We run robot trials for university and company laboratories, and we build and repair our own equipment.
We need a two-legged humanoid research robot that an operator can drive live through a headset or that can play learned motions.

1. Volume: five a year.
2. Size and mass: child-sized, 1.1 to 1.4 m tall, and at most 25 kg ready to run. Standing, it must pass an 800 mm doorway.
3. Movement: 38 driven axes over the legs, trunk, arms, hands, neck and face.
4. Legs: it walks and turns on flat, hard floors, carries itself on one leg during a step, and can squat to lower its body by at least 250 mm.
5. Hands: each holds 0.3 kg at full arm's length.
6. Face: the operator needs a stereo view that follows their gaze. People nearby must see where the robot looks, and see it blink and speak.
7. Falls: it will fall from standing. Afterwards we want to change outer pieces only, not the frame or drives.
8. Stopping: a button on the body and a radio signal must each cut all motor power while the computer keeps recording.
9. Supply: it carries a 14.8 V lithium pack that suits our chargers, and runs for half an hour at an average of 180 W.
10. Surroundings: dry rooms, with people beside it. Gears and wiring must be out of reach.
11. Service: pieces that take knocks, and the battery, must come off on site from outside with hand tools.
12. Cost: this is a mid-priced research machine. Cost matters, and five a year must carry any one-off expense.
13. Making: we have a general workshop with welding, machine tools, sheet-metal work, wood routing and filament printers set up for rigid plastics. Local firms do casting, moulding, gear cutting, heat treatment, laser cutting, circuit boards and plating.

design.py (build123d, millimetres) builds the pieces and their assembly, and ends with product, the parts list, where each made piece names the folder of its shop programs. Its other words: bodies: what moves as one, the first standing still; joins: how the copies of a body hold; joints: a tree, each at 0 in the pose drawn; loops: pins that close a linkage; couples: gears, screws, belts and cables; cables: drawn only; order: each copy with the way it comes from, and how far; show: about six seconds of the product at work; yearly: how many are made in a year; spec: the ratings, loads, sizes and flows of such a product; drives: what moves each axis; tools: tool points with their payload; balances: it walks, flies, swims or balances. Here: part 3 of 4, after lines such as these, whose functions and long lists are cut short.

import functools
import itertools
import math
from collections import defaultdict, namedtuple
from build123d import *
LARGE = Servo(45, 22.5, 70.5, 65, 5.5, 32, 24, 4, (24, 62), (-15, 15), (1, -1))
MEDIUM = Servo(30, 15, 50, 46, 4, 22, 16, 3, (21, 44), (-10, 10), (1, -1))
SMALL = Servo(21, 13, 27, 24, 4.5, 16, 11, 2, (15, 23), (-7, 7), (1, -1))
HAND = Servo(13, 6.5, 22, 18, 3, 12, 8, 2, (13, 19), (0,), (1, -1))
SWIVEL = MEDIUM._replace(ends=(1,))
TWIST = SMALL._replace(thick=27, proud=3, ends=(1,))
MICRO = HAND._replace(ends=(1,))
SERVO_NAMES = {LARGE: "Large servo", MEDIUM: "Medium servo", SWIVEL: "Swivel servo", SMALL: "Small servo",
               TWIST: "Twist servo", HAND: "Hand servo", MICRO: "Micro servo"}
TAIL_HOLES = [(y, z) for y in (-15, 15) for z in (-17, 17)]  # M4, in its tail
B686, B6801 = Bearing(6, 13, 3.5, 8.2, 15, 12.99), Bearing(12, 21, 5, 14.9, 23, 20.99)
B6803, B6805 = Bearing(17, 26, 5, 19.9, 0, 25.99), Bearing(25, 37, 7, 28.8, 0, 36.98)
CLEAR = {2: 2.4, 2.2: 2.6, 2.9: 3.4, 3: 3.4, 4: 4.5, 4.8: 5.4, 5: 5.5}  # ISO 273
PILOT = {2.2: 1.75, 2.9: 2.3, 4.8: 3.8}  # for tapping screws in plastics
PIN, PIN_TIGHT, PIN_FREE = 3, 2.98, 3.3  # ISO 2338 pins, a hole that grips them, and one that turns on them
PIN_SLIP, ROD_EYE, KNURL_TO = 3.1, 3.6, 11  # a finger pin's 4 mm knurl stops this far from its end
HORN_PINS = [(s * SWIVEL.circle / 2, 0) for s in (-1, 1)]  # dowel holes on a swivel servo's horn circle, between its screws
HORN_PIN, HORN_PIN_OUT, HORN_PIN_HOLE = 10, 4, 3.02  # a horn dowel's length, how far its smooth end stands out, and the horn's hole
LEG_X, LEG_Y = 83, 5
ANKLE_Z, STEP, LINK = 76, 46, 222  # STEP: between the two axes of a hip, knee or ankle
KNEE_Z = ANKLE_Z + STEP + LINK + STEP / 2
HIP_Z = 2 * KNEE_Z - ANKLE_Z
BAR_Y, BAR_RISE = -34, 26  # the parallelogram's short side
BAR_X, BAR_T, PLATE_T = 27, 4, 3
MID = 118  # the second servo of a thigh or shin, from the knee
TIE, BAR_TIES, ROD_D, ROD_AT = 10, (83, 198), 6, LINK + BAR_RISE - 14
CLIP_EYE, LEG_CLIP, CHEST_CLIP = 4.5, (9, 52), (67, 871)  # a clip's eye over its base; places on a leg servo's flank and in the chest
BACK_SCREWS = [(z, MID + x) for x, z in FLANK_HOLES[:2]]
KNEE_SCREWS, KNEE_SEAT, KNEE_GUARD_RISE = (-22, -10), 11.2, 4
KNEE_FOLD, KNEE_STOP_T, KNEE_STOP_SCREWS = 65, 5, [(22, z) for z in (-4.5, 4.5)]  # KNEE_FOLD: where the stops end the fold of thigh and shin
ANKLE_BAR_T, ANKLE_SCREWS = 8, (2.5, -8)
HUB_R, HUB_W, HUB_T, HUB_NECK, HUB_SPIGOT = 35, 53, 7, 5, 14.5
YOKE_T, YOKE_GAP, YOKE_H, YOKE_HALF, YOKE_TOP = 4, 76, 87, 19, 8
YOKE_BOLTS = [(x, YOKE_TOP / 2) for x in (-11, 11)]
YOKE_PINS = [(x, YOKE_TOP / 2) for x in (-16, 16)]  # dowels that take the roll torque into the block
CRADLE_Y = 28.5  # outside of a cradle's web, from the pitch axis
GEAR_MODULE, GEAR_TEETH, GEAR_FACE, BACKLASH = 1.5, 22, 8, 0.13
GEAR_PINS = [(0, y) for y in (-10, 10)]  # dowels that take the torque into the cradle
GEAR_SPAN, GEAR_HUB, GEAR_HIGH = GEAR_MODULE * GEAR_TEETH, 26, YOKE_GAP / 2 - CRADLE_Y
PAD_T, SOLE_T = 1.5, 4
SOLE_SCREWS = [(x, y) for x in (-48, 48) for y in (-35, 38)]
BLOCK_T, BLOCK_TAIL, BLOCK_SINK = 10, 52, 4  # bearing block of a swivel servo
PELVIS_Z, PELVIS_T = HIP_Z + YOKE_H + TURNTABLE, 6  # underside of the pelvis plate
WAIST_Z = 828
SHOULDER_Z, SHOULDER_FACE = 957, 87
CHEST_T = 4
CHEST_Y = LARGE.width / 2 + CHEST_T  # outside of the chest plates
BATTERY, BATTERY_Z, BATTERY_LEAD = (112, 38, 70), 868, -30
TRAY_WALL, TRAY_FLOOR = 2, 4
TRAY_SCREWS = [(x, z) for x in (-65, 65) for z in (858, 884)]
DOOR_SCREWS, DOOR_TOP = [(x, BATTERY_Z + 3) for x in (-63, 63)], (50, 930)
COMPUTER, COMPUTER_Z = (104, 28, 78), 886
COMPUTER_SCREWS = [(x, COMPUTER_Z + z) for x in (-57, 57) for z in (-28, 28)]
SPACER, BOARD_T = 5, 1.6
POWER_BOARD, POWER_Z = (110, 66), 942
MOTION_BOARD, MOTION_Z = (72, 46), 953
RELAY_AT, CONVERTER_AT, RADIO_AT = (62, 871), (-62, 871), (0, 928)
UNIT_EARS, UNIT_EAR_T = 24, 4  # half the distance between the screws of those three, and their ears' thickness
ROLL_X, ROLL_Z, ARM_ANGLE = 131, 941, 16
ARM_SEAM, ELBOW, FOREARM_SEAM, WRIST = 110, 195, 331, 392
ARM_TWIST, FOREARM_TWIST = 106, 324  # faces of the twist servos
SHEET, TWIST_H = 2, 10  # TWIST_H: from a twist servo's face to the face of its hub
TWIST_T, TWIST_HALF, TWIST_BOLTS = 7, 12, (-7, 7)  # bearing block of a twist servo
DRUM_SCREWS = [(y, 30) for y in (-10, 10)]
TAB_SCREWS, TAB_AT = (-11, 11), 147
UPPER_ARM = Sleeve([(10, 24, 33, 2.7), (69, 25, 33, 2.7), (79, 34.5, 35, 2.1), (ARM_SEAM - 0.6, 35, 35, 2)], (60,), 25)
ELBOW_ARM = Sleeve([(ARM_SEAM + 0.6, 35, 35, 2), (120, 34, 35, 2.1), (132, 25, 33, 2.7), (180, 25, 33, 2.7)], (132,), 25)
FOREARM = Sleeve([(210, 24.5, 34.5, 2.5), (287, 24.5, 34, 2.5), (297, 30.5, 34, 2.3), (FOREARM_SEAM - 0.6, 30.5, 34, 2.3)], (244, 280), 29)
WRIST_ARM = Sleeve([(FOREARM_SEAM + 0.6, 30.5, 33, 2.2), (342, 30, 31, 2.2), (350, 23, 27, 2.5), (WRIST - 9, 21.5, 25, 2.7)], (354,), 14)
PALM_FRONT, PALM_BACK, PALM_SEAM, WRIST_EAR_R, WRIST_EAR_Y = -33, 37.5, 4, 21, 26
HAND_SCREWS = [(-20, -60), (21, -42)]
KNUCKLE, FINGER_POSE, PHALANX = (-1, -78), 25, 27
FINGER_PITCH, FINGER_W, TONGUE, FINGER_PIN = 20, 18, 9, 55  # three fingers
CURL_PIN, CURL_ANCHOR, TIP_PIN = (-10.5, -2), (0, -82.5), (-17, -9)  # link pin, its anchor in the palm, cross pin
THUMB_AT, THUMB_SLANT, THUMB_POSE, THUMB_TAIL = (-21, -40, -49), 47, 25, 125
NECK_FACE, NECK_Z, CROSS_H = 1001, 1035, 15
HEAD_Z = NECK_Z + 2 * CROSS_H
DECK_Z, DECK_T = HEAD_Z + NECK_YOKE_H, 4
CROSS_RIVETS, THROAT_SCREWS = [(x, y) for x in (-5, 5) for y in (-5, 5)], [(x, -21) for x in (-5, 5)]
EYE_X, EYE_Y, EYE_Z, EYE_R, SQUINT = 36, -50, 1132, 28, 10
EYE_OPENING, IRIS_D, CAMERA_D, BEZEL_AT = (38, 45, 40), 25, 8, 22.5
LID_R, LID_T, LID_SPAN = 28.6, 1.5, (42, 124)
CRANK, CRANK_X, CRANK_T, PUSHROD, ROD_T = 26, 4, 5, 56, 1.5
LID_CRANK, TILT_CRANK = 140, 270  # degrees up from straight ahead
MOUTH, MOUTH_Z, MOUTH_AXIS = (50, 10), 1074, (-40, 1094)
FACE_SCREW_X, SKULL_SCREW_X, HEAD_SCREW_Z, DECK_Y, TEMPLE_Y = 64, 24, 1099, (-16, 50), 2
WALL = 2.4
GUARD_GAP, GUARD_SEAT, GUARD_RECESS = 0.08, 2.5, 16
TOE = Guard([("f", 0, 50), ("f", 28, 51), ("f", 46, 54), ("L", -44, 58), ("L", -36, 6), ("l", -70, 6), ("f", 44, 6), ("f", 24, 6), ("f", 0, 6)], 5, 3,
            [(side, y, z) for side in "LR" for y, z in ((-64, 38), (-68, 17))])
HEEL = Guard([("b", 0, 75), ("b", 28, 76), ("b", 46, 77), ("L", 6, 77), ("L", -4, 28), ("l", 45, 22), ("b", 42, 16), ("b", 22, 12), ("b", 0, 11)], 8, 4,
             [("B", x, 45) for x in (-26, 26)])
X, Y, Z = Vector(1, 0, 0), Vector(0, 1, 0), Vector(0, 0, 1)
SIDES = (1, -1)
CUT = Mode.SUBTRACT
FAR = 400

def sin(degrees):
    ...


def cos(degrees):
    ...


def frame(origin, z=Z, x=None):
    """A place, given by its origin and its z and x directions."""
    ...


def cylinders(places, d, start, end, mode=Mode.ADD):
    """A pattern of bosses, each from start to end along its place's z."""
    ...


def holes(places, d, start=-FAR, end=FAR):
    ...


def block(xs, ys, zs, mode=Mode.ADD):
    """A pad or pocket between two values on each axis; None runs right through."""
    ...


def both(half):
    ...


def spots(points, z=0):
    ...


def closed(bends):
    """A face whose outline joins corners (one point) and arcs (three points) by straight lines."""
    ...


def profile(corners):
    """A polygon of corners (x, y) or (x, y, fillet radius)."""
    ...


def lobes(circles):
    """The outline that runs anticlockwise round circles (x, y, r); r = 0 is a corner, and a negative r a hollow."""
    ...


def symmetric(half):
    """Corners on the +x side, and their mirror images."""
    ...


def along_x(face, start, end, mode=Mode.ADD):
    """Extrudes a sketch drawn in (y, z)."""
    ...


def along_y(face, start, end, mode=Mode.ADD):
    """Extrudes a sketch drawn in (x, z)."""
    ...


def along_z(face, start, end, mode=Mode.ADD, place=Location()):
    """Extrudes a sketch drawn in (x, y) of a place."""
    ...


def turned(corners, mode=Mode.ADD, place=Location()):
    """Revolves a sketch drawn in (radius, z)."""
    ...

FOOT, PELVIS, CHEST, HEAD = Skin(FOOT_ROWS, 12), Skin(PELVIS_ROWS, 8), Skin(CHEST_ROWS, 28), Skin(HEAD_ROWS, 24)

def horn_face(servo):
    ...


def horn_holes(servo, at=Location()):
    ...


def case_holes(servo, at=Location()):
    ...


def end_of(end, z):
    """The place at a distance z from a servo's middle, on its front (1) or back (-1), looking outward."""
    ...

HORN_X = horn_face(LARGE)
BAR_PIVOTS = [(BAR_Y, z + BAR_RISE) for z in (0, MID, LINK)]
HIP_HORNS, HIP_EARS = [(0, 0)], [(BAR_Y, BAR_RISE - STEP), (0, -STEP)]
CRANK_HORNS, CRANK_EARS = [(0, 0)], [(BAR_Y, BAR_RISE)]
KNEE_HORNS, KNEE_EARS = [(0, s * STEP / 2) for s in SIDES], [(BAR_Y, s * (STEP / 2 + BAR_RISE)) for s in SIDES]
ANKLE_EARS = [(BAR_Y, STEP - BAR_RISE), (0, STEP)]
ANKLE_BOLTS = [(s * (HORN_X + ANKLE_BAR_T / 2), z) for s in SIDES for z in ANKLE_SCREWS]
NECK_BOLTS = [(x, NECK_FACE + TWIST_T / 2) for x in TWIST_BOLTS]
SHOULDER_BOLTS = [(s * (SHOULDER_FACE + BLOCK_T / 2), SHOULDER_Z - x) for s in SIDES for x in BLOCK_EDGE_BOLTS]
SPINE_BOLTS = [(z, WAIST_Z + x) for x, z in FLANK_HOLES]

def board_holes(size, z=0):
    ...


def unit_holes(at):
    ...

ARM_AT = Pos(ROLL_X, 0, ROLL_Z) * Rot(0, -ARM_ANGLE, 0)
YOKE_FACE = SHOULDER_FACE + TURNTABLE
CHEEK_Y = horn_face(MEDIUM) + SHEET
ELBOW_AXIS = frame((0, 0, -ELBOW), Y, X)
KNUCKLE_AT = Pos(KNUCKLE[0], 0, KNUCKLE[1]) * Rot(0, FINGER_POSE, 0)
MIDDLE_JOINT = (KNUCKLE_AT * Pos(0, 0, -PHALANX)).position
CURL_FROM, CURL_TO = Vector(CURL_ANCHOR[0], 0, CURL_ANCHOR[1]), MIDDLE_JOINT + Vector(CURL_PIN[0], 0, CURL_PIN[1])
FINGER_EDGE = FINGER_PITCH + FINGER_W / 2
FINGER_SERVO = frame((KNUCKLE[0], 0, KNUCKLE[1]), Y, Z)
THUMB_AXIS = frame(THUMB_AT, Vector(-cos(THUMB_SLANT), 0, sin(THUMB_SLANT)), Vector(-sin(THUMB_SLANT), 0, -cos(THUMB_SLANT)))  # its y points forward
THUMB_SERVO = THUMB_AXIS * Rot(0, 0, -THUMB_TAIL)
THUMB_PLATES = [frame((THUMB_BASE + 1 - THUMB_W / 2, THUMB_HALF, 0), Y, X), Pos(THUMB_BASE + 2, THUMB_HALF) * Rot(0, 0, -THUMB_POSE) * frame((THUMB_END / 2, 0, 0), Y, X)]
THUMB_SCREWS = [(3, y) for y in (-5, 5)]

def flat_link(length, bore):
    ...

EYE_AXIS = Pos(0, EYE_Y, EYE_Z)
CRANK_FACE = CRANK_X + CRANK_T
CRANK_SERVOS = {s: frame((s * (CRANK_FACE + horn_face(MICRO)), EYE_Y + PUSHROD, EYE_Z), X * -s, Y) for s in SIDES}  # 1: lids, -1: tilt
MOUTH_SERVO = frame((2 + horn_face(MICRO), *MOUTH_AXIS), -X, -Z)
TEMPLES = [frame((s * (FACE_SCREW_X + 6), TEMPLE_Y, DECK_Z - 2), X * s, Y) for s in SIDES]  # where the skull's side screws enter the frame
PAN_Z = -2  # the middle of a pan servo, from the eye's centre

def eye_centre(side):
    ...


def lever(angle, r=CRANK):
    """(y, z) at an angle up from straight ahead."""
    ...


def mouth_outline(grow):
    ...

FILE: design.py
def make_head_frame():
    """A deck on the roll yoke, with walls for three servos and a boom for the eyes' axle."""
    top, (front, back) = DECK_Z + DECK_T, DECK_Y
    with BuildPart() as part:
        along_z(profile(symmetric([(FACE_SCREW_X + 6, front), (FACE_SCREW_X + 6, TEMPLE_Y + 5), (FACE_SCREW_X - 6, TEMPLE_Y + 5), (36, 30, 5), (SKULL_SCREW_X + 6, back)])), DECK_Z, top)
        cylinders([Pos(0, 0, DECK_Z)], 18, 0, 10)
        along_x(profile([(front, top), (-4, top), (-14, EYE_Z + 4, 4), (EYE_Y - 4, EYE_Z + 4, 3.9), (EYE_Y - 4, EYE_Z - 4, 3.9), (-21, EYE_Z - 4, 2), (-21, EYE_Z - 20)]), -1.8, 1.8)
        for s in SIDES:
            block((s * (FACE_SCREW_X - 6), s * (FACE_SCREW_X + 6)), (front, front + 4), (top, HEAD_SCREW_Z + 5))
            block((s * (FACE_SCREW_X - 6), s * (FACE_SCREW_X + 6)), (TEMPLE_Y - 5, TEMPLE_Y + 5), (DECK_Z - 6, DECK_Z))
            block((s * (SKULL_SCREW_X - 5), s * (SKULL_SCREW_X + 5)), (back - 12, back), (top, HEAD_SCREW_Z + 5))
            holes([frame((s * FACE_SCREW_X, front, HEAD_SCREW_Z), Y)], CLEAR[2.9], 0, 5)
            holes([frame((s * SKULL_SCREW_X, back, HEAD_SCREW_Z), Y)], PILOT[2.9], -12, 0)
            wall = CRANK_FACE + MICRO.proud + MICRO.thick
            block((s * wall, s * (wall + 3)), (EYE_Y + PUSHROD + 4, EYE_Y + PUSHROD + MICRO.tail + 1), (top, EYE_Z + 6))
        wall, (y, z) = 2 + MICRO.proud + MICRO.thick, MOUTH_AXIS
        along_x(profile([(front + 6, top), (y - 5, top), (y - 5, z - MICRO.tail - 1, 2), (y + 5, z - MICRO.tail - 1, 2), (front - 6, DECK_Z), (front + 6, DECK_Z)]), wall, wall + 3)
        holes([p for servo in (*CRANK_SERVOS.values(), MOUTH_SERVO) for p in case_holes(MICRO, servo * end_of(-1, MICRO.thick / 2))], CLEAR[2], 0, 4)
        holes(horn_holes(TWIST, Pos(0, 0, DECK_Z)), PILOT[2.2], 0, 8.6)
        holes(TEMPLES, PILOT[2.9], -11, 0)
        holes([EYE_AXIS * frame((0, 0, 0), X)], PIN_TIGHT, -3, 3)
    return part.part


def make_eye_cradle():
    """Tilts about the eyes' axle, and carries a pan servo in each eyeball."""
    seat, pin = PAN_Z - MICRO.thick / 2, lever(TILT_CRANK)
    low = seat - 4
    with BuildPart() as part:
        block(both(EYE_X), (11, 16), (low, seat))
        block(both(4.6), (-4, 16), (low, seat))
        for s in SIDES:
            block((s * 10, s * (EYE_X + 5)), (9.5, 22.5), (low, seat))
            along_x(lobes([(0, 0, 4), (-4, low, 0), (4, low, 0)]), s * 2.1, s * 4.6)
        along_x(lobes([(*pin, 3.2), (14, low, 0), (14, seat, 0), (-4, seat, 0)]), -CRANK_FACE, -CRANK_X)
        holes([frame((0, 0, 0), X)], PIN_FREE, -6, 6)
        holes([frame((0, *pin), X)], PILOT[2.2], -CRANK_FACE, 0)
        seats = [frame((s * EYE_X, y, seat), -Z) for s in SIDES for y in MICRO.rows]
        holes(seats, CLEAR[2], 0, 20)
        holes(seats, 4.4, 3, 20)
    return part.part


def ball_shell(outer, inner, angle):
    """A hollow cap about -y that spans an angle each way."""
    arcs = [[Vector(r * sin(a), -r * cos(a)) for a in angles] for r, angles in ((outer, (0, angle / 2, angle)), (inner, (angle, angle / 2, 0)))]
    revolve(closed(arcs), Axis.Y)


def make_eyeball():
    horn = PAN_Z + horn_face(MICRO)
    with BuildPart() as part:
        ball_shell(EYE_R, EYE_R - 2, 74)
        ahead = [frame((0, 0, 0), -Y)]
        cylinders(ahead, IRIS_D + 5, BEZEL_AT - 2, BEZEL_AT + 0.5)
        along_z(lobes([(0, 0, 7), (-7, -22, 0), (7, -22, 0)]), horn, horn + 3)
        holes(ahead, IRIS_D + 0.2, BEZEL_AT, FAR)
        holes(ahead, CAMERA_D + 2, 15, FAR)
        holes(horn_holes(MICRO, Rot(0, 0, 90)), CLEAR[2], horn, horn + 3)
    return part.part


def make_camera_bezel():
    """Holds the camera, and closes the front of the eyeball; z points ahead."""
    r = IRIS_D / 2
    with BuildPart() as part:
        crown = [Vector(q, math.sqrt(EYE_R ** 2 - q * q) - BEZEL_AT) for q in (r, r / 2, CAMERA_D / 2 + 0.05)]
        revolve(Plane.XZ * closed([[Vector(CAMERA_D / 2 + 0.05, 0)], [Vector(r, 0)], crown]), Axis.Z)
    return part.part


def make_camera():
    with BuildPart() as part:
        turned([(0, -5), (CAMERA_D / 2, -5), (CAMERA_D / 2, 4.8), (2, 4.8), (2, 4.2), (0, 4.2)])
    return part.part


def make_eyelids():
    """Both upper lids, bridged, with an ear on each side of the boom."""
    pin, outer = lever(LID_CRANK), LID_R + LID_T
    with BuildPart() as part:
        for s in SIDES:
            arcs = [[Vector(s * (EYE_X - r * cos(a)), -r * sin(a)) for a in angles] for r, angles in ((outer, (8, 80, 152)), (LID_R, (152, 80, 8)))]
            revolve(Rot(-LID_SPAN[1], 0, 0) * closed(arcs), Axis.X, LID_SPAN[1] - LID_SPAN[0])
            along_x(lobes([(0, 0, 5), (*lever(104, 22), 4), (*lever(118, 22), 4)][::-1]), s * 4.9, s * 7.3)
        along_x(lobes([(*lever(100, 23), 2.5), (*lever(108, 23), 2.5)]), -15.5, 15.5)
        along_x(lobes([(*pin, 3.2), (*lever(116, 21), 3.2)]), CRANK_X, CRANK_FACE)
        add([Solid.make_sphere(LID_R - 0.05).moved(Pos(s * EYE_X, 0, 0) * Rot(0, 0, -90)) for s in SIDES], mode=CUT)
        holes([frame((0, 0, 0), X)], PIN_FREE, -9, 9)
        holes([frame((0, *pin), X)], PILOT[2.2], 0, CRANK_FACE)
    return part.part


def make_crank():
    with BuildPart() as part:
        extrude(lobes([(0, 0, 7.5), (CRANK, 0, 3.2)]), CRANK_T)
        holes(horn_holes(MICRO), CLEAR[2])
        holes(horn_holes(MICRO), 4.4, 3, FAR)
        holes([Pos(CRANK, 0)], PILOT[2.2])
    return part.part


def make_pushrod():
    return flat_link(PUSHROD, ROD_EYE)


def make_pivot_bush():
    with BuildPart() as part:
        cylinders([Location()], ROD_EYE - 0.06, 0, ROD_T + 0.2)
        holes([Location()], 2.3)
    return part.part


def make_mouth():
    """The lower lip, on an arm: it drops behind the chin."""
    y, z = MOUTH_AXIS
    with BuildPart() as part:
        add(HEAD.layer(-WALL - 2.8, -WALL - 0.8))
        along_y(mouth_outline(-0.8), -FAR, 0, Mode.INTERSECT)
        lip = HEAD.seat(("F", 0, MOUTH_Z - 1), -WALL - 4.2).position
        along_x(lobes([(y, z, 7), (lip.Y, lip.Z, 2.8)]), -1, 2)
        holes(horn_holes(MICRO, MOUTH_SERVO), CLEAR[2])
    return part.part


# ================================================================ Layout: where each copy sits, what it moves with, and when it goes in
PLACES, BODIES = defaultdict(list), defaultdict(list, pelvis=[])
JOINS, JOINTS, DRIVES, LOOPS, COUPLES, TOOLS, SERVOS = [], [], [], [], [], [], {}
RATING = {LARGE: (32, 230), MEDIUM: (11.3, 230), SWIVEL: (11.3, 230), SMALL: (4, 400), TWIST: (4, 400), HAND: (1, 300), MICRO: (0.2, 400)}  # N m at peak, degrees a second
HANDS = {1: "left", -1: "right"}


class Stage:
    """A group of copies that is put together on the bench. It is laid out for the left side in its own frame; side -1 mirrors it."""

    def __init__(self, name, place=Location(), side=0):
        self.place, self.side, self.steps = place, side, []
        self.name = self.named(name)

    def named(self, name):
        return f"{HANDS[self.side]} {name}" if self.side and name not in ("pelvis", "chest") else name

    def handed(self, piece):
        return f"{HANDS[self.side].capitalize()} {piece}"

    def aside(self, name, place=Location()):
        return Stage(name, self.place * place, self.side)

    def mirrored(self, v):
        return [round(c, 5) + 0.0 for c in (v.X * (self.side or 1), v.Y, v.Z)]

    def point(self, p):
        return self.mirrored((self.place * Pos(Vector(p))).position)

    def way(self, v):
        return self.mirrored((self.place * Pos(Vector(v))).position - self.place.position)

    def located(self, place, even):
        """On the right side a copy is turned over: even is the axis of its own along which it is symmetric (or mirrored)."""
        p = Plane(self.place * place)
        if self.side >= 0:
            return self.place * place
        flip = lambda v, sign=1: Vector(-v.X, v.Y, v.Z) * sign
        return frame(flip(p.origin), flip(p.z_dir), flip(p.x_dir, -1 if even == "x" else 1))

    def copy(self, piece, body, place, even="x"):
        PLACES[piece].append(self.located(place, even))
        BODIES[self.named(body)].append(name := f"{piece}-{len(PLACES[piece])}")
        return name

    def step(self, names, *moves):
        if len(moves) > 1:
            self.steps.append({"put": names, "path": [self.way(m) for m in moves]})
        elif moves and self.steps:
            self.steps.append({"put": names, "from": self.way(moves[0].normalized()), "travel": round(moves[0].length, 1)})
        else:
            self.steps.append({"put": names})

    def put(self, piece, body, place=Location(), *moves, even="x"):
        """moves: the way it comes, from its place outward."""
        self.step([name := self.copy(piece, body, place, even)], *moves)
        return name

    def screws(self, piece, body, places, travel=None):
        """Copies that come along their own z; those that come the same way share a step. Screws in metal are locked by a nylon patch, which isn't drawn"""
        ways = defaultdict(list)
        for place in places:
            ways[tuple(round(c, 5) + 0.0 for c in Plane(place).z_dir)].append(self.copy(piece, body, place))
        for way, names in ways.items():
            self.step(names, Vector(way) * (travel or float(piece.split("x")[-1]) + 4))
        return sum(ways.values(), [])

    def take(self, group, *moves):
        self.steps.append({"group": group.name, "steps": group.steps})
        self.step(["@" + group.name], *moves)

    def servo(self, name, kind, fixed, moving, place, *moves, turn=0):
        pair = [self.copy(f"{SERVO_NAMES[kind]} case", fixed, place, "y"), self.copy(f"{SERVO_NAMES[kind]} output", moving, place * Rot(0, 0, turn), "y")]
        self.step(pair, *moves)
        SERVOS[self.named(name)] = (kind, fixed, self.place * place)
        return pair

    def bearing(self, size, seat, outer, inner, place, *moves):
        pair = [self.copy(f"Bearing {size} outer ring", outer, place), self.copy(f"Bearing {size} inner ring", inner, place)]
        self.step(pair, *moves)
        JOINS.append([pair[0], seat, "press"])
        return pair[1]

    def hinge(self, name, on, moves, at, axis, span=None):
        axis = [c * (self.side or 1) + 0.0 for c in self.way(axis)]
        JOINTS.append({"name": self.named(name), "type": "hinge", "on": self.named(on), "moves": self.named(moves), "at": self.point(at), "axis": axis,
                       **({"range": list(span)} if span else {})})

    def axis(self, name, on, moves, at, axis, span, *motors, speed=None):
        """A driven hinge. A servo holds half of its peak torque for good; where two work on one axis, their torques add up."""
        self.hinge(name, on, moves, at, axis, span)
        peak, top_speed = RATING[SERVOS[self.named(name)][0]]
        DRIVES.append({"joint": self.named(name), "by": motors[0], "rated": peak * len(motors) / 2, "peak": peak * len(motors), "speed": speed or top_speed, "brake": False})

    def loop(self, a, b, at, axis):
        LOOPS.append({"between": [self.named(a), self.named(b)], "at": self.point(at), "axis": self.way(axis)})


def on_horns(servo, place, through, ends=SIDES):
    return [p for end in ends for p in horn_holes(servo, place * end_of(end, horn_face(servo) + through))]


def on_case(servo, place, through, ends=SIDES):
    return [p for end in ends for p in case_holes(servo, place * end_of(end, servo.thick / 2 + through))]


def bearing_unit(stage, name, block_piece, size, hub_piece, fixed, moving, face, floor, proud):
    """Block, bearing and hub are pressed together before they meet the servo: an anvil backs the inner ring through the block's bore."""
    unit = stage.aside(f"{name} bearing unit", face)
    seat = unit.put(block_piece, fixed, even="y")
    inner = unit.bearing(size, seat, fixed, moving, Pos(0, 0, floor), Z * 20)
    JOINS.append([inner, unit.put(hub_piece, moving, Pos(0, 0, proud), Z * 20), "press"])
    stage.take(unit, Plane(face).z_dir * 20)


def turntable(stage, name, block_piece, fixed, moving, face):
    """A swivel servo with its bearing block and hub; face: the place of the servo's front."""
    motor = stage.servo(name, SWIVEL, fixed, moving, face * Pos(0, 0, -SWIVEL.thick / 2))
    bearing_unit(stage, name, block_piece, 6805, "Swivel hub", fixed, moving, face, BLOCK_T - B6805.width, SWIVEL.proud)
    stage.screws("Cap screw M3x12", fixed, case_holes(SWIVEL, face * Pos(0, 0, BLOCK_T - BLOCK_SINK)), 20)
    return motor


def twist(stage, name, block_piece, fixed, moving, face):
    """A twist servo with its bearing block and hub."""
    motor = stage.servo(name, TWIST, fixed, moving, face * Pos(0, 0, -TWIST.thick / 2))
    bearing_unit(stage, name, block_piece, 6803, "Twist hub", fixed, moving, face, TWIST_T - B6803.width, TWIST.proud)
    stage.screws("Cap screw M2x12", fixed, case_holes(TWIST, face * Pos(0, 0, TWIST_T)))
    return motor


def roll_gear(stage, name, body, horn):
    """A gear gets its dowels on the bench; their smooth ends then slip into the servo's horn."""
    unit = stage.aside(f"{name} gear unit", horn)
    gear = unit.put("Roll gear", body)
    JOINS.extend([pin, gear, "press"] for pin in unit.screws("Horn dowel", body, spots(HORN_PINS, -HORN_PIN_OUT), -HORN_PIN))
    stage.take(unit, -Y * 15, -Z * 50)
    return gear


def arm_plates(arm, piece, body, span, face):
    for s in SIDES:
        arm.put(piece, body, frame((0, s * span / 2, 0), Y * s, X * -s), Y * s * 20)
    arm.screws("Button screw M3x8", body, [frame((x, s * (span / 2 + SHEET), -face - TWIST_T / 2), Y * s) for x in TWIST_BOLTS for s in SIDES])


def fit_guard(stage, piece, body, skin, screws, move):
    stage.put(piece, body, Location(), move)
    stage.screws("Tapping screw 4.8x13", body, [skin.seat(s, GUARD_SEAT) for s in screws], 28)


def sideways(x, t):
    """The place of a plate that is drawn in (y, z), with its inner face at x."""
    return frame((x if x > 0 else x - t, 0, 0), X, Y)


class Leg(Stage):
    """Both legs are the same way round, but for the roll servos, which lie on the inner side."""

    def mirrored(self, v):
        return [round(c, 5) + 0.0 for c in v]

    def located(self, place, even):
        return self.place * place

    def aside(self, name, place=Location()):
        return Leg(name, self.place * place, self.side)


def main_link(leg, body, place):
    link = leg.aside(f"{body} link", place)
    servos = [frame((0, 0, z), X, Z) for z in (0, MID)]
    for s in SIDES[::-1]:
        side = link if s < 0 else link.aside(f"{body} second plate")
        plate = side.put("Link plate", body, sideways(s * LARGE.thick / 2, PLATE_T))
        JOINS.append([side.put("Link pin", body, frame((s * LARGE.thick / 2, 0, LINK), X * s), X * -s * 20), plate, "press"])
    motors = [link.servo(name, LARGE, body, other, at, X * 80) for name, other, at in zip((body, f"{body} 2"), ("knee", f"{body} crank"), servos)]
    link.take(side, X * 20)
    link.screws("Button screw M4x10", body, [p for at in servos for p in on_case(LARGE, at, PLATE_T)])
    for (case, _), s, z in zip(motors, (-1, 1) if body == "thigh" else (1, -1), (0, MID)):
        JOINS.append([link.put("Cable clip", body, frame((s * LEG_CLIP[0] * leg.side, LARGE.width / 2, z + LEG_CLIP[1]), Y, Z), Y * 15), case, "glue"])
    leg.take(link, -X * 90)
    return motors


def front_bars(leg, name, place):
    bars, body = leg.aside(f"{name} bar frame", place), f"{name} bars"
    for s in SIDES[::-1]:
        side = bars if s < 0 else bars.aside(f"{name} second bar")
        bar = side.put("Link bar", body, sideways(s * BAR_X, BAR_T))
        side.step(pins := [side.copy("Bar pin", body, frame((s * BAR_X, *p), X * s)) for p in BAR_PIVOTS], X * -s * 20)
        JOINS.extend([pin, bar, "press"] for pin in pins)
    bars.step([bars.copy("Bar tie", body, Pos(0, BAR_Y, z)) for z in BAR_TIES], X * 70)
    if name == "shin":
        bars.put("Shin rod", body, frame((0, BAR_Y, ROD_AT), X), X * 70)
    bars.take(side, X * 20)
    bars.screws("Button screw M4x10", body, [frame((s * (BAR_X + BAR_T), BAR_Y, z), X * s) for s in SIDES for z in BAR_TIES])
    if name == "shin":
        bars.screws("Button screw M3x10", body, [frame((s * (BAR_X + BAR_T), BAR_Y, ROD_AT), X * s) for s in SIDES])
    leg.take(bars, -X * 6, -Y * 60)


def side_plate(leg, piece, body, place, s, ears, links):
    plate = leg.aside(f"{body} plate {HANDS[s]}", place)
    seat = plate.put(piece, body, sideways(s * HORN_X, PLATE_T))
    for ear, link in zip(ears, links):
        plate.bearing("F686", seat, body, link, frame((s * (HORN_X - 1), *ear), X * s), X * -s * 10)
    if body == "knee":
        JOINS.extend([nut, seat, "press"] for nut in plate.screws("Clinch nut M4", body, [frame((s * HORN_X, y, 0), X * -s) for y in KNEE_SCREWS], 10))
        plate.put("Knee stop", body, sideways(s * (HORN_X - KNEE_STOP_T), KNEE_STOP_T), X * -s * 10)
        plate.screws("Button screw M4x8", body, [frame((s * (HORN_X + PLATE_T), *p), X * s) for p in KNEE_STOP_SCREWS])
    leg.take(plate, Plane(place).x_dir * s * 20)


def plate_screws(leg, body, place, horns, ears, links):
    leg.screws("Button screw M4x10", body, [p for horn in horns for p in on_horns(LARGE, place * frame((0, *horn), X, Z), PLATE_T)])
    for ear, link in zip(ears, links):
        leg.screws("Button screw M4x6", link, [place * frame((s * (HORN_X - 1 + B686.width), *ear), X * s) for s in SIDES])


def build_leg(side):
    leg, inward = Leg("leg", Pos(side * LEG_X, LEG_Y, 0), side), X * -side
    yaw = turntable(leg, "hip yaw", "Yaw block", "pelvis", "hip yoke", frame((0, 0, PELVIS_Z), -Z, Y))

    # Hip yoke with the two roll servos and their gears.
    yoke, top = leg.aside("yoke"), frame((0, 0, HIP_Z + YOKE_H), -Z, -X)
    cheek = lambda s: frame((0, s * (YOKE_GAP + YOKE_T) / 2, HIP_Z + YOKE_H), inward.cross(-Z), inward) * Pos(0, 0, -YOKE_T / 2)
    yoke.put("Yoke rear plate", "hip yoke", cheek(1))
    rolls = [frame(Vector(0, YOKE_GAP / 2 + horn_face(SWIVEL), HIP_Z) + inward * x, -Y, Z) for x in (0, GEAR_SPAN)]
    roll = [yoke.servo(name, SWIVEL, "hip yoke", body, at, Y * 20) for name, body, at in zip(("hip roll", "hip roll 2"), ("hip", "roll gear"), rolls)]
    yoke.screws("Button screw M3x10", "hip yoke", [p for at in rolls for p in on_case(SWIVEL, at, YOKE_T, [1])])
    gear_at = rolls[1] * Pos(0, 0, horn_face(SWIVEL)) * Rot(0, 0, 180 / GEAR_TEETH)
    PLACES["Swivel servo output"][-1] *= Rot(0, 0, 180 / GEAR_TEETH)
    second = roll_gear(yoke, "second", "roll gear", gear_at)
    yoke.screws("Countersunk screw M3x16", "roll gear", horn_holes(SWIVEL, gear_at * Pos(0, 0, GEAR_HIGH)))
    back = frame(Vector(0, YOKE_GAP / 2 + YOKE_T + SWIVEL.thick, HIP_Z) + inward * GEAR_SPAN / 2, -Y, Z)
    yoke.put("Hip cover", "hip yoke", back, Y * 60)
    yoke.screws("Button screw M3x10", "hip yoke", [back * frame((SWIVEL.rows[1], s * (GEAR_SPAN / 2 + SWIVEL.across[1]), -3), -Z) for s in SIDES])
    crown = leg.aside("yoke crown")
    seat = crown.put("Yoke block", "hip yoke", top)
    JOINS.extend([pin, seat, "press"] for pin in crown.screws("Pin 3x10", "hip yoke", [top * frame((x, YOKE_GAP / 2 - 6.5, z), Y) for x, z in YOKE_PINS]))
    leg.take(crown, -Z * 20)
    leg.screws("Cap screw M3x16", "hip yoke", horn_holes(SWIVEL, top * Pos(0, 0, YOKE_TOP - BLOCK_SINK)))
    bolts = lambda s: [top * frame((x, s * (YOKE_GAP / 2 + YOKE_T), z), Y * s) for x, z in YOKE_BOLTS]
    leg.take(yoke, Y * 20)
    leg.screws("Button screw M4x12", "hip yoke", bolts(1))
    first = roll_gear(leg, "first", "hip", rolls[0] * Pos(0, 0, horn_face(SWIVEL)))

    # The pitch servo in its cradles.
    cradles = {s: frame((0, s * CRADLE_Y, HIP_Z), Y * -s, Z) for s in SIDES}
    rear = leg.aside("rear cradle")
    cradle = rear.put("Roll cradle", "hip", cradles[1])
    JOINS.extend([pin, cradle, "press"] for pin in rear.screws("Pin 3x10", "hip", [cradles[1] * p for p in spots(GEAR_PINS, PLATE_T - 10)]))
    leg.take(rear, -Y * 10, -Z * 110)
    leg.screws("Button screw M3x20", "hip", horn_holes(SWIVEL, cradles[1] * Pos(0, 0, PLATE_T)))
    front = leg.aside("front cradle")
    front.put("Roll cradle", "hip", cradles[-1])
    front.put("Roll axle", "hip", frame((0, -CRADLE_Y, HIP_Z), -Y, Z), -Y * 20)
    front.screws("Button screw M3x10", "hip", horn_holes(SWIVEL, cradles[-1] * Pos(0, 0, PLATE_T)))
    pitch_at = frame((0, 0, HIP_Z), X, Z)
    pitch = leg.servo("hip pitch", LARGE, "hip", "hip block", pitch_at, -Z * 100)
    leg.take(front, -Y * 40)
    leg.screws("Button screw M4x10", "hip", on_case(LARGE, pitch_at, PLATE_T))
    closing = leg.aside("yoke front")
    seat = closing.put("Yoke front plate", "hip yoke", cheek(-1))
    closing.bearing("F6801", seat, "hip yoke", "hip", frame((0, 1 - YOKE_GAP / 2, HIP_Z), -Y), Y * 10)
    leg.take(closing, -Y * 20)
    leg.screws("Button screw M4x12", "hip yoke", bolts(-1))

    # Two parallelograms, between the side plates of hip, knee and ankle.
    thigh_at, shin_at = Pos(0, 0, KNEE_Z + STEP / 2), Pos(0, 0, KNEE_Z - STEP / 2) * Rot(0, 180, 0)
    plates = [("Hip plate", "hip block", Pos(0, 0, HIP_Z), HIP_HORNS, HIP_EARS, ["thigh bars", "thigh"]),
              ("Knee plate", "knee", Pos(0, 0, KNEE_Z), KNEE_HORNS, KNEE_EARS, ["thigh bars", "shin bars"]),
              ("Ankle plate", "ankle", Pos(0, 0, ANKLE_Z), [], ANKLE_EARS, ["shin bars", "shin"])]
    links, motors = {"thigh": thigh_at, "shin": shin_at}, {}
    plates += [("Link crank", f"{name} crank", place * Pos(0, 0, MID), CRANK_HORNS, CRANK_EARS, [f"{name} bars"]) for name, place in links.items()]
    for (piece, body, place, horns, ears, bodies), link in itertools.zip_longest(plates, links):
        side_plate(leg, piece, body, place, 1, ears, bodies)
        if link:
            motors[link] = main_link(leg, link, links[link])
            front_bars(leg, link, links[link])
        side_plate(leg, piece, body, place, -1, ears, bodies)
        plate_screws(leg, body, place, horns, ears, bodies)
    ankle, ankle_at = leg.aside("ankle drive"), frame((0, 0, ANKLE_Z), -Y, -Z)
    ankle_roll = ankle.servo("ankle roll", LARGE, "foot", "ankle", ankle_at)
    for s in SIDES:
        ankle.put("Ankle bar", "ankle", frame((0, s * HORN_X, ANKLE_Z), Y * s, X * -s), Y * s * 20)
    ankle.screws("Button screw M4x10", "ankle", on_horns(LARGE, ankle_at, PLATE_T))
    leg.take(ankle, -Z * 60)
    leg.screws("Button screw M4x10", "ankle", [frame((s * (HORN_X + PLATE_T), y, ANKLE_Z + z), X * s) for s in SIDES for y, z in ANKLE_BOLTS])
    for body, z in (("hip", HIP_Z), ("ankle", ANKLE_Z)):
        at = frame((0, -HORN_X - ANKLE_BAR_T, z), -Y, X)
        leg.put("Roll hub", body, at, -Y * 30)
        leg.screws("Cap screw M5x20", body, [at * Pos(0, 0, HUB_NECK + HUB_T - 6)], 30)

    # Covers, knee guard and foot.
    for name, place in links.items():
        leg.put("Leg front cover", f"{name} bars", place, -Y * 80)
        leg.screws("Tapping screw 2.9x19", f"{name} bars", [place * frame((0, BAR_Y + TIE / 2, z), Y) for z in BAR_TIES], 75)
        leg.put("Leg rear cover", name, place, Y * 60)
        leg.screws("Button screw M4x10", name, [place * frame((x, LARGE.width / 2 + 3, z), Y) for x, z in BACK_SCREWS], 30)
    leg.put("Knee guard", "knee", Pos(0, 0, KNEE_Z), -Y * 90)
    leg.screws("Button screw M4x16", "knee", [frame((s * (HORN_X + PLATE_T + KNEE_SEAT), y, KNEE_Z), X * s) for s in SIDES for y in KNEE_SCREWS])
    foot = leg.aside("shoe")
    shell = foot.put("Foot shell", "foot")
    JOINS.extend([insert, shell, "press"] for insert in foot.screws("Insert M3", "foot", [frame((x, y, PAD_T + SOLE_T), -Z) for x, y in SOLE_SCREWS], 10))
    fit_guard(foot, "Toe guard", "foot", FOOT, TOE.screws, Vector(0, -80, 20))
    fit_guard(foot, "Heel guard", "foot", FOOT, HEEL.screws, Vector(0, 100, 20))
    sole = foot.put("Sole", "foot", Pos(0, 0, PAD_T), -Z * 20)
    foot.screws("Countersunk screw M3x10", "foot", [frame((x, y, PAD_T), -Z) for x, y in SOLE_SCREWS])
    JOINS.append([foot.put("Sole pad", "foot", Location(), -Z * 20), sole, "glue"])
    leg.take(foot, -Z * 100)
    leg.screws("Countersunk screw M4x12", "foot", [frame((x, y, PAD_T), -Z) for x, y in TAIL_HOLES])

    ahead = X * -side
    leg.axis("hip yaw", "pelvis", "hip yoke", (0, 0, HIP_Z + YOKE_H), Z, (-45, 45), yaw)
    # Ranges are those of each joint by itself. The controller keeps the limbs apart: inward roll past 5 degrees needs the other leg swung out,
    # and the thigh's cover meets the pelvis skirt at 52 degrees of hip pitch with its linkage straight, and sooner with it bent
    leg.axis("hip roll", "hip yoke", "hip", (0, 0, HIP_Z), -Y, (-15, 45), *roll)
    leg.hinge("roll gear", "hip yoke", "roll gear", gear_at.position, -Y)
    COUPLES.append({"follows": leg.named("roll gear"), "drive": leg.named("hip roll"), "ratio": -1, "between": [second, first]})
    leg.axis("hip pitch", "hip", "hip block", (0, 0, HIP_Z), ahead, (-30, 100), pitch)
    leg.hinge("thigh pivot", "hip block", "thigh", (0, 0, HIP_Z - STEP), ahead)
    leg.axis("thigh", "thigh", "knee", thigh_at.position, -ahead, (0, KNEE_FOLD), *motors["thigh"])
    leg.hinge("thigh bars", "hip block", "thigh bars", (0, BAR_Y, HIP_Z + HIP_EARS[0][1]), ahead)
    leg.loop("thigh bars", "knee", (0, BAR_Y, KNEE_Z + KNEE_EARS[0][1]), X)
    leg.axis("shin", "knee", "shin", shin_at.position, -ahead, (0, KNEE_FOLD), *motors["shin"])
    leg.hinge("ankle pivot", "shin", "ankle", (0, 0, ANKLE_Z + STEP), ahead)
    leg.hinge("shin bars", "knee", "shin bars", (0, BAR_Y, KNEE_Z + KNEE_EARS[1][1]), -ahead)
    leg.loop("shin bars", "ankle", (0, BAR_Y, ANKLE_Z + ANKLE_EARS[0][1]), X)
    for name, place in links.items():
        leg.hinge(f"{name} crank", name, f"{name} crank", (place * Pos(0, 0, MID)).position, ahead)
        leg.loop(f"{name} crank", f"{name} bars", (place * Pos(0, *BAR_PIVOTS[1])).position, X)
    leg.axis("ankle roll", "ankle", "foot", (0, 0, ANKLE_Z), -Y, (-25, 25), ankle_roll)
    return leg

def build_hand(arm):
    hand = arm.aside("hand unit", Pos(0, 0, -WRIST))
    palm = hand.put(hand.handed("palm"), "hand")
    thumb, thumb_at = hand.aside("thumb unit"), THUMB_AXIS * Rot(0, 0, THUMB_POSE)
    thumb_motor = thumb.servo("thumb", HAND, "hand", "thumb", THUMB_SERVO, turn=THUMB_TAIL + THUMB_POSE)
    turned_over = thumb_at if hand.side > 0 else thumb_at * Rot(180, 0, 0)
    thumb.put("Thumb", "thumb", turned_over, Plane(thumb_at).x_dir * 30, even="y")
    thumb.screws("Cap screw M2x8", "thumb", on_horns(HAND, thumb_at, 3))
    for plate in THUMB_PLATES:
        thumb.put("Thumb plate", "thumb", thumb_at * plate, Plane(thumb_at * plate).z_dir * 10, even="y")
        thumb.screws("Tapping screw 2.2x6.5", "thumb", [thumb_at * plate * p for p in spots(THUMB_SCREWS, 1.5)])
    hand.take(thumb, Plane(THUMB_SERVO).x_dir * -40)
    hand.screws("Cap screw M2x8", "hand", on_case(HAND, THUMB_SERVO, 3, [1]), 30)

    fingers = hand.aside("finger unit")
    finger_motor = fingers.servo("fingers", HAND, "hand", "fingers", FINGER_SERVO, turn=FINGER_POSE)
    fingers.put("Finger base", "fingers", KNUCKLE_AT, Plane(KNUCKLE_AT).z_dir * -30, even="y")
    fingers.screws("Cap screw M2x12", "fingers", on_horns(HAND, FINGER_SERVO * Rot(0, 0, FINGER_POSE), 7), 25)
    tips = [fingers.copy("Finger tip", "finger tips", Pos(MIDDLE_JOINT + Y * y), "y") for y in (-FINGER_PITCH, 0, FINGER_PITCH)]
    fingers.step(tips, Vector(-20, 0, -20))
    for piece, (x, z), start in (("Finger pin", (0, 0), -FINGER_PIN / 2), ("Finger pin", TIP_PIN, -FINGER_PIN / 2), ("Curl pin", CURL_PIN, -FINGER_EDGE + 0.3)):
        pin = fingers.put(piece, "finger tips", frame(MIDDLE_JOINT + Vector(x, start, z), Y), Y * 65)
        JOINS.extend([pin, tip, "press"] for tip in tips)
    fingers.put("Finger link", "finger link", frame(CURL_FROM + Y * (FINGER_EDGE + 0.4), Y, CURL_TO - CURL_FROM), Y * 10, even="y")
    hand.take(fingers, -Z * 50)
    hand.screws("Cap screw M2x8", "hand", on_case(HAND, FINGER_SERVO, 3, [1]), 35)
    JOINS.append([hand.put("Anchor pin", "hand", frame(CURL_FROM + Y * (FINGER_EDGE + 0.5), Y), Y * 15), palm, "press"])
    hand.put(hand.handed("hand back"), "hand", Location(), X * 30)
    hand.put(hand.handed("hand guard"), "hand", Location(), X * 30)
    hand.screws("Tapping screw 4.8x32", "hand", [frame((PALM_SEAM + 22, y, z), X) for y, z in HAND_SCREWS], 60)

    hand.axis("fingers", "hand", "fingers", KNUCKLE_AT.position, Y, (-FINGER_POSE, 80 - FINGER_POSE), finger_motor)
    hand.hinge("finger tips", "fingers", "finger tips", MIDDLE_JOINT, Y)
    hand.hinge("finger link", "hand", "finger link", CURL_FROM + Y * (FINGER_EDGE + 1), Y)
    hand.loop("finger link", "finger tips", CURL_TO + Y * (FINGER_EDGE + 1), Y)
    hand.axis("thumb", "hand", "thumb", THUMB_AT, -Plane(THUMB_AXIS).z_dir, (0, 80), thumb_motor)
    TOOLS.append({"on": palm, "at": hand.point((-14, 0, -60)), "payload_kg": 0.3})
    return hand


def build_arm(side):
    arm = Stage("arm", ARM_AT, side)
    down = lambda s: frame((0, 0, -s), -Z, X)
    roll_at, elbow_at, wrist_at = frame((0, 0, 0), Y, -Z), frame((0, 0, -ELBOW), Y, Z), frame((0, 0, -WRIST), Y, Z)
    upper_twist = twist(arm, "arm twist", "Upper arm block", "upper arm", "elbow", down(ARM_TWIST))
    arm_plates(arm, "Upper arm plate", "upper arm", MEDIUM.thick, ARM_TWIST)
    roll = arm.servo("shoulder roll", MEDIUM, "upper arm", "shoulder", roll_at, Z * 60, turn=ARM_ANGLE)
    arm.screws("Button screw M3x8", "upper arm", on_case(MEDIUM, roll_at, SHEET))
    arm.put("Elbow bracket", "elbow", down(ARM_TWIST + TWIST_H), -Z * 20)
    arm.screws("Cap screw M2x14", "elbow", horn_holes(TWIST, down(ARM_TWIST + TWIST_H + SHEET)))
    elbow = arm.servo("elbow", MEDIUM, "elbow", "forearm", elbow_at, -Z * 60)
    arm.screws("Button screw M3x8", "elbow", on_case(MEDIUM, elbow_at, SHEET))

    fore = arm.aside("forearm frame")
    lower_twist = twist(fore, "forearm twist", "Forearm block", "forearm", "wrist", down(FOREARM_TWIST))
    arm_plates(fore, "Forearm plate", "forearm", 2 * horn_face(MEDIUM), FOREARM_TWIST)
    fore.put("Wrist bracket", "wrist", down(FOREARM_TWIST + TWIST_H), -Z * 20)
    fore.screws("Cap screw M2x14", "wrist", horn_holes(TWIST, down(FOREARM_TWIST + TWIST_H + SHEET)))
    wrist = fore.servo("wrist", SMALL, "wrist", "hand", wrist_at, -Z * 40)
    fore.screws("Cap screw M2x8", "wrist", on_case(SMALL, wrist_at, SHEET))
    arm.take(fore, -Z * 40)
    arm.screws("Button screw M3x8", "forearm", on_horns(MEDIUM, elbow_at, SHEET))
    # Hanging, the arm meets the hip guard: it rolls in fully, and bends inward, only when raised ahead, and passes the collar only when rolled out
    arm.axis("shoulder roll", "shoulder", "upper arm", (0, 0, 0), -Y, (-ARM_ANGLE, 100 - ARM_ANGLE), roll)
    arm.axis("arm twist", "upper arm", "elbow", (0, 0, -ARM_SEAM), Z, (-90, 90), upper_twist)
    arm.axis("elbow", "elbow", "forearm", elbow_at.position, Y, (0, 120), elbow)
    arm.axis("forearm twist", "forearm", "wrist", (0, 0, -FOREARM_SEAM), Z, (-90, 90), lower_twist)
    arm.axis("wrist", "wrist", "hand", wrist_at.position, Y, (-45, 45), wrist)

    for name, body, sleeve in (("Upper arm", "upper arm", UPPER_ARM), (arm.handed("elbow"), "elbow", ELBOW_ARM), ("Forearm", "forearm", FOREARM), ("Wrist", "wrist", WRIST_ARM)):
        arm.put(f"{name} front shell", body, Location(), -Y * 70)
        arm.put(f"{name} rear shell", body, Location(), Y * 50)
        arm.screws("Tapping screw 2.9x13", body, [frame((0, sleeve.cheek - SHEET + 3, -s), Y) for s in sleeve.posts], 28)
    arm.put("Elbow guard", "forearm", Location(), X * 80, even="y")
    arm.screws("Button screw M4x16", "forearm", [ELBOW_AXIS * end_of(s, CHEEK_Y + 8) for s in SIDES], 20)
    arm.put("Elbow tab", "elbow", Location(), X * 50, even="y")
    arm.screws("Tapping screw 2.9x9.5", "elbow", [frame((27, y, -TAB_AT), X) for y in TAB_SCREWS], 18)
    arm.take(build_hand(arm), -Z * 50)
    arm.screws("Cap screw M2x12", "hand", on_horns(SMALL, wrist_at, 7, [1]))
    return arm


def build_head():
    head = Stage("head unit")
    base = head.put("Head frame", "head")
    head.put("Neck yoke", "head", roll_yoke := frame((0, 0, DECK_Z), -Z, X), -Z * 20)
    head.screws("Tapping screw 2.2x9.5", "head", horn_holes(TWIST, roll_yoke * Pos(0, 0, SHEET)))
    lip = head.aside("mouth drive")
    mouth = lip.servo("mouth", MICRO, "head", "mouth", MOUTH_SERVO)
    lip.put("Mouth", "mouth", Location(), -X * 40)
    lip.screws("Cap screw M2x8", "mouth", on_horns(MICRO, MOUTH_SERVO, 3, [1]))
    head.take(lip, -Y * 40)
    head.screws("Cap screw M2x8", "head", on_case(MICRO, MOUTH_SERVO, 3, [-1]))

    # Tilt cradle and lids share one axle; each has a crank and a pushrod.
    def pivot(stage, s, body, y, z):
        at = frame((s * CRANK_X, y, z), X * -s)
        stage.put("Pivot bush", body, at, X * -s * 4)
        stage.screws("Tapping screw 2.2x6.5", body, [at * Pos(0, 0, ROD_T + 0.2)], 8)

    groups = {-1: head.aside("cradle unit"), 1: head.aside("lid unit")}
    drives = ((-1, "eye tilt", "Eye cradle", "eye cradle", TILT_CRANK, (-20, 20)), (1, "eyelids", "Eyelids", "eyelids", LID_CRANK, (0, 80)))
    for s, name, piece, body, angle, span in drives:
        y, z = lever(angle)
        groups[s].put(piece, body, EYE_AXIS)
        groups[s].put("Pushrod", f"{name} rod", frame((s * (CRANK_X - 0.1), EYE_Y + y, EYE_Z + z), X * -s, Y), Y * 30)
        pivot(groups[s], s, body, EYE_Y + y, EYE_Z + z)
    for s in SIDES:
        cradle, body = groups[-1], f"{HANDS[s]} eye"
        at, centre = frame((s * EYE_X, EYE_Y, EYE_Z + PAN_Z), Z, Y), eye_centre(s)
        pan = cradle.servo(f"{body} pan", MICRO, "eye cradle", body, at, Z * 20, turn=-s * SQUINT)
        cradle.screws("Cap screw M2x8", "eye cradle", on_case(MICRO, at, 3, [-1]))
        eye, lens = head.aside(f"{body}ball", centre), frame((0, -BEZEL_AT, 0), -Y)
        ball = eye.put("Eyeball", body)
        bezel = eye.put("Camera bezel", body, lens, -Y * 15)
        JOINS.extend([[bezel, ball, "glue"], [eye.put("Camera", body, lens, -Y * 20), bezel, "glue"]])
        cradle.take(eye, -Y * 50)
        cradle.screws("Cap screw M2x8", body, horn_holes(MICRO, centre * Pos(0, 0, PAN_Z + horn_face(MICRO) + 3) * Rot(0, 0, 90)), 25)
        head.axis(f"{body} pan", "eye cradle", body, centre.position, Z * s, (SQUINT - 25, SQUINT + 25), pan)
    head.take(groups[-1], -Y * 90)
    head.take(groups[1], Z * 50)
    JOINS.append([head.put("Eye axle", "head", EYE_AXIS * frame((-7, 0, 0), X), X * 15, Y * 27, Z * 60), base, "press"])
    for s, name, piece, body, angle, span in drives:
        y, z = lever(angle)
        crank = head.aside(f"{name} drive")
        at = frame((s * CRANK_FACE, EYE_Y + PUSHROD, EYE_Z), X * -s, Vector(0, y, z))
        motor = crank.servo(name, MICRO, "head", f"{name} crank", CRANK_SERVOS[s], turn=s * (angle - 180))
        crank.put("Crank", f"{name} crank", at, X * -s * 10)
        crank.screws("Cap screw M2x8", f"{name} crank", horn_holes(MICRO, at * Pos(0, 0, 3)))
        head.take(crank, Z * 50)
        head.screws("Cap screw M2x8", "head", on_case(MICRO, CRANK_SERVOS[s], 3, [-1]))
        pivot(head, s, f"{name} crank", EYE_Y + PUSHROD + y, EYE_Z + z)
        rod_x = s * (CRANK_X - 0.1 - ROD_T / 2)
        head.axis(name, "head", f"{name} crank", at.position, X, span, motor)
        head.hinge(f"{name} pivot", "head", body, EYE_AXIS.position, X)
        head.hinge(f"{name} rod", f"{name} crank", f"{name} rod", (rod_x, EYE_Y + PUSHROD + y, EYE_Z + z), X)
        head.loop(f"{name} rod", body, (rod_x, EYE_Y + y, EYE_Z + z), X)
    head.axis("mouth", "head", "mouth", (0, *MOUTH_AXIS), X, (0, 50), mouth)
    return head


def build_chest():
    chest, pitch_at = Stage("chest frame"), frame((0, 0, WAIST_Z), X, Z)
    facing = lambda way, points, y: [frame((x, way * y, z), Y * way, X * -way) for x, z in points]
    pitch = chest.servo("waist pitch", LARGE, "chest", "waist", pitch_at)
    chest.put("Front chest plate", "chest", frame((0, CHEST_T - CHEST_Y, 0), -Y, X), -Y * 20)
    chest.screws("Button screw M4x10", "chest", facing(-1, SPINE_BOLTS, CHEST_Y))
    chest.axis("waist pitch", "waist", "chest", pitch_at.position, X, (-15, 40), pitch)
    for piece, at in (("Motor relay", RELAY_AT), ("Servo converter", CONVERTER_AT), ("Radio stop", RADIO_AT)):
        chest.put(piece, "chest", facing(1, [at], CHEST_T - CHEST_Y)[0], Y * 60)
        chest.screws("Button screw M3x8", "chest", facing(1, unit_holes(at), CHEST_T + UNIT_EAR_T - CHEST_Y), 50)
    for side in SIDES:
        shoulder = Stage("shoulder drive", side=side)
        motor = turntable(shoulder, "shoulder pitch", "Shoulder block", "chest", "shoulder", frame((SHOULDER_FACE, 0, SHOULDER_Z), X, -Z))
        yoke = shoulder.aside("shoulder yoke unit")
        sheet = yoke.put("Shoulder yoke", "shoulder", web := frame((YOKE_FACE, 0, SHOULDER_Z), X, Z), even="y")
        JOINS.extend([post, sheet, "press"] for post in yoke.screws("Standoff M3", "shoulder", [web * Pos(z, y) for y, z in DRUM_SCREWS], -10))
        shoulder.take(yoke, X * 20)
        shoulder.screws("Button screw M3x16", "shoulder", horn_holes(SWIVEL, web * Pos(0, 0, SHEET)))
        shoulder.axis("shoulder pitch", "chest", "shoulder", web.position, -X, (-60, 170), motor)
        chest.take(shoulder, Y * 70)

    neck, face = chest.aside("neck drive"), Pos(0, 0, NECK_FACE)
    yaw = twist(neck, "neck yaw", "Neck block", "chest", "neck", face)
    neck.put("Neck yoke", "neck", web := face * Pos(0, 0, TWIST_H) * Rot(0, 0, 90), Z * 20)
    neck.screws("Cap screw M2x14", "neck", horn_holes(TWIST, web * Pos(0, 0, SHEET)))
    cross, middle = neck.aside("neck cross unit"), NECK_Z + CROSS_H
    cross.put("Neck cross", "neck cross", frame((0, 0, middle), -Z, Y))
    cross.put("Neck cross", "neck cross", Pos(0, 0, middle), Z * 20)
    cross.screws("Rivet 3x4", "neck cross", spots(CROSS_RIVETS, middle + SHEET))
    nod_at, tilt_at = frame((0, 0, NECK_Z), X, Y), frame((0, 0, HEAD_Z), Y, X)
    nod = cross.servo("neck pitch", SMALL, "neck cross", "neck", nod_at, -Z * 30)
    tilt = cross.servo("neck roll", SMALL, "neck cross", "head", tilt_at, Z * 30)
    cross.screws("Cap screw M2x8", "neck cross", on_case(SMALL, nod_at, SHEET) + on_case(SMALL, tilt_at, SHEET))
    neck.take(cross, Z * 30)
    neck.screws("Cap screw M2x8", "neck", on_horns(SMALL, nod_at, SHEET))
    neck.put("Neck cover", "neck cross", Pos(0, 0, NECK_Z), -Y * 50)
    neck.screws("Tapping screw 2.9x9.5", "neck cross", spots(THROAT_SCREWS, middle))
    neck.axis("neck yaw", "chest", "neck", web.position, Z, (-70, 70), yaw, speed=180)
    neck.axis("neck pitch", "neck", "neck cross", nod_at.position, X, (-30, 30), nod, speed=180)
    neck.axis("neck roll", "neck cross", "head", tilt_at.position, Y, (-20, 20), tilt, speed=180)
    chest.take(neck, Z * 50)
    rear = chest.aside("rear plate unit")
    plate = rear.put("Rear chest plate", "chest", frame((0, CHEST_Y, 0), -Y, X))
    clips = [frame((s * CHEST_CLIP[0], CHEST_Y - CHEST_T, CHEST_CLIP[1]), -Y, Z) for s in SIDES]
    JOINS.extend([clip, plate, "glue"] for clip in rear.screws("Cable clip", "chest", clips, 15))
    chest.take(rear, Y * 20)
    chest.screws("Button screw M4x10", "chest", facing(1, SPINE_BOLTS, CHEST_Y))
    chest.screws("Button screw M3x10", "chest", [p for way in SIDES for p in facing(way, SHOULDER_BOLTS + NECK_BOLTS, CHEST_Y)])

    chest.screws("Board spacer", "chest", facing(-1, COMPUTER_SCREWS, CHEST_Y), 10)
    chest.put("Computer", "chest", facing(-1, [(0, COMPUTER_Z)], CHEST_Y + SPACER)[0], -Y * 20)
    chest.screws("Cap screw M3x12", "chest", facing(-1, COMPUTER_SCREWS, CHEST_Y + SPACER + 3), 40)
    for way, piece, size, z in ((-1, "Motion board", MOTION_BOARD, MOTION_Z), (1, "Power board", POWER_BOARD, POWER_Z)):
        chest.screws("Board spacer", "chest", facing(way, board_holes(size, z), CHEST_Y), 10)
        chest.put(piece, "chest", facing(way, [(0, z)], CHEST_Y + SPACER)[0], Y * way * 30)
        chest.screws("Button screw M3x10", "chest", facing(way, board_holes(size, z), CHEST_Y + SPACER + BOARD_T))
    tray = chest.put("Battery tray", "chest", Pos(0, CHEST_Y, 0), Y * 20)
    chest.screws("Button screw M3x8", "chest", facing(1, TRAY_SCREWS, CHEST_Y + TRAY_FLOOR), 45)
    JOINS.extend([insert, tray, "press"] for insert in chest.screws("Insert M3", "chest", facing(1, DOOR_SCREWS, CHEST_Y + TRAY_FLOOR + BATTERY[1] - 4), 10))
    return chest, pitch_at, tilt_at
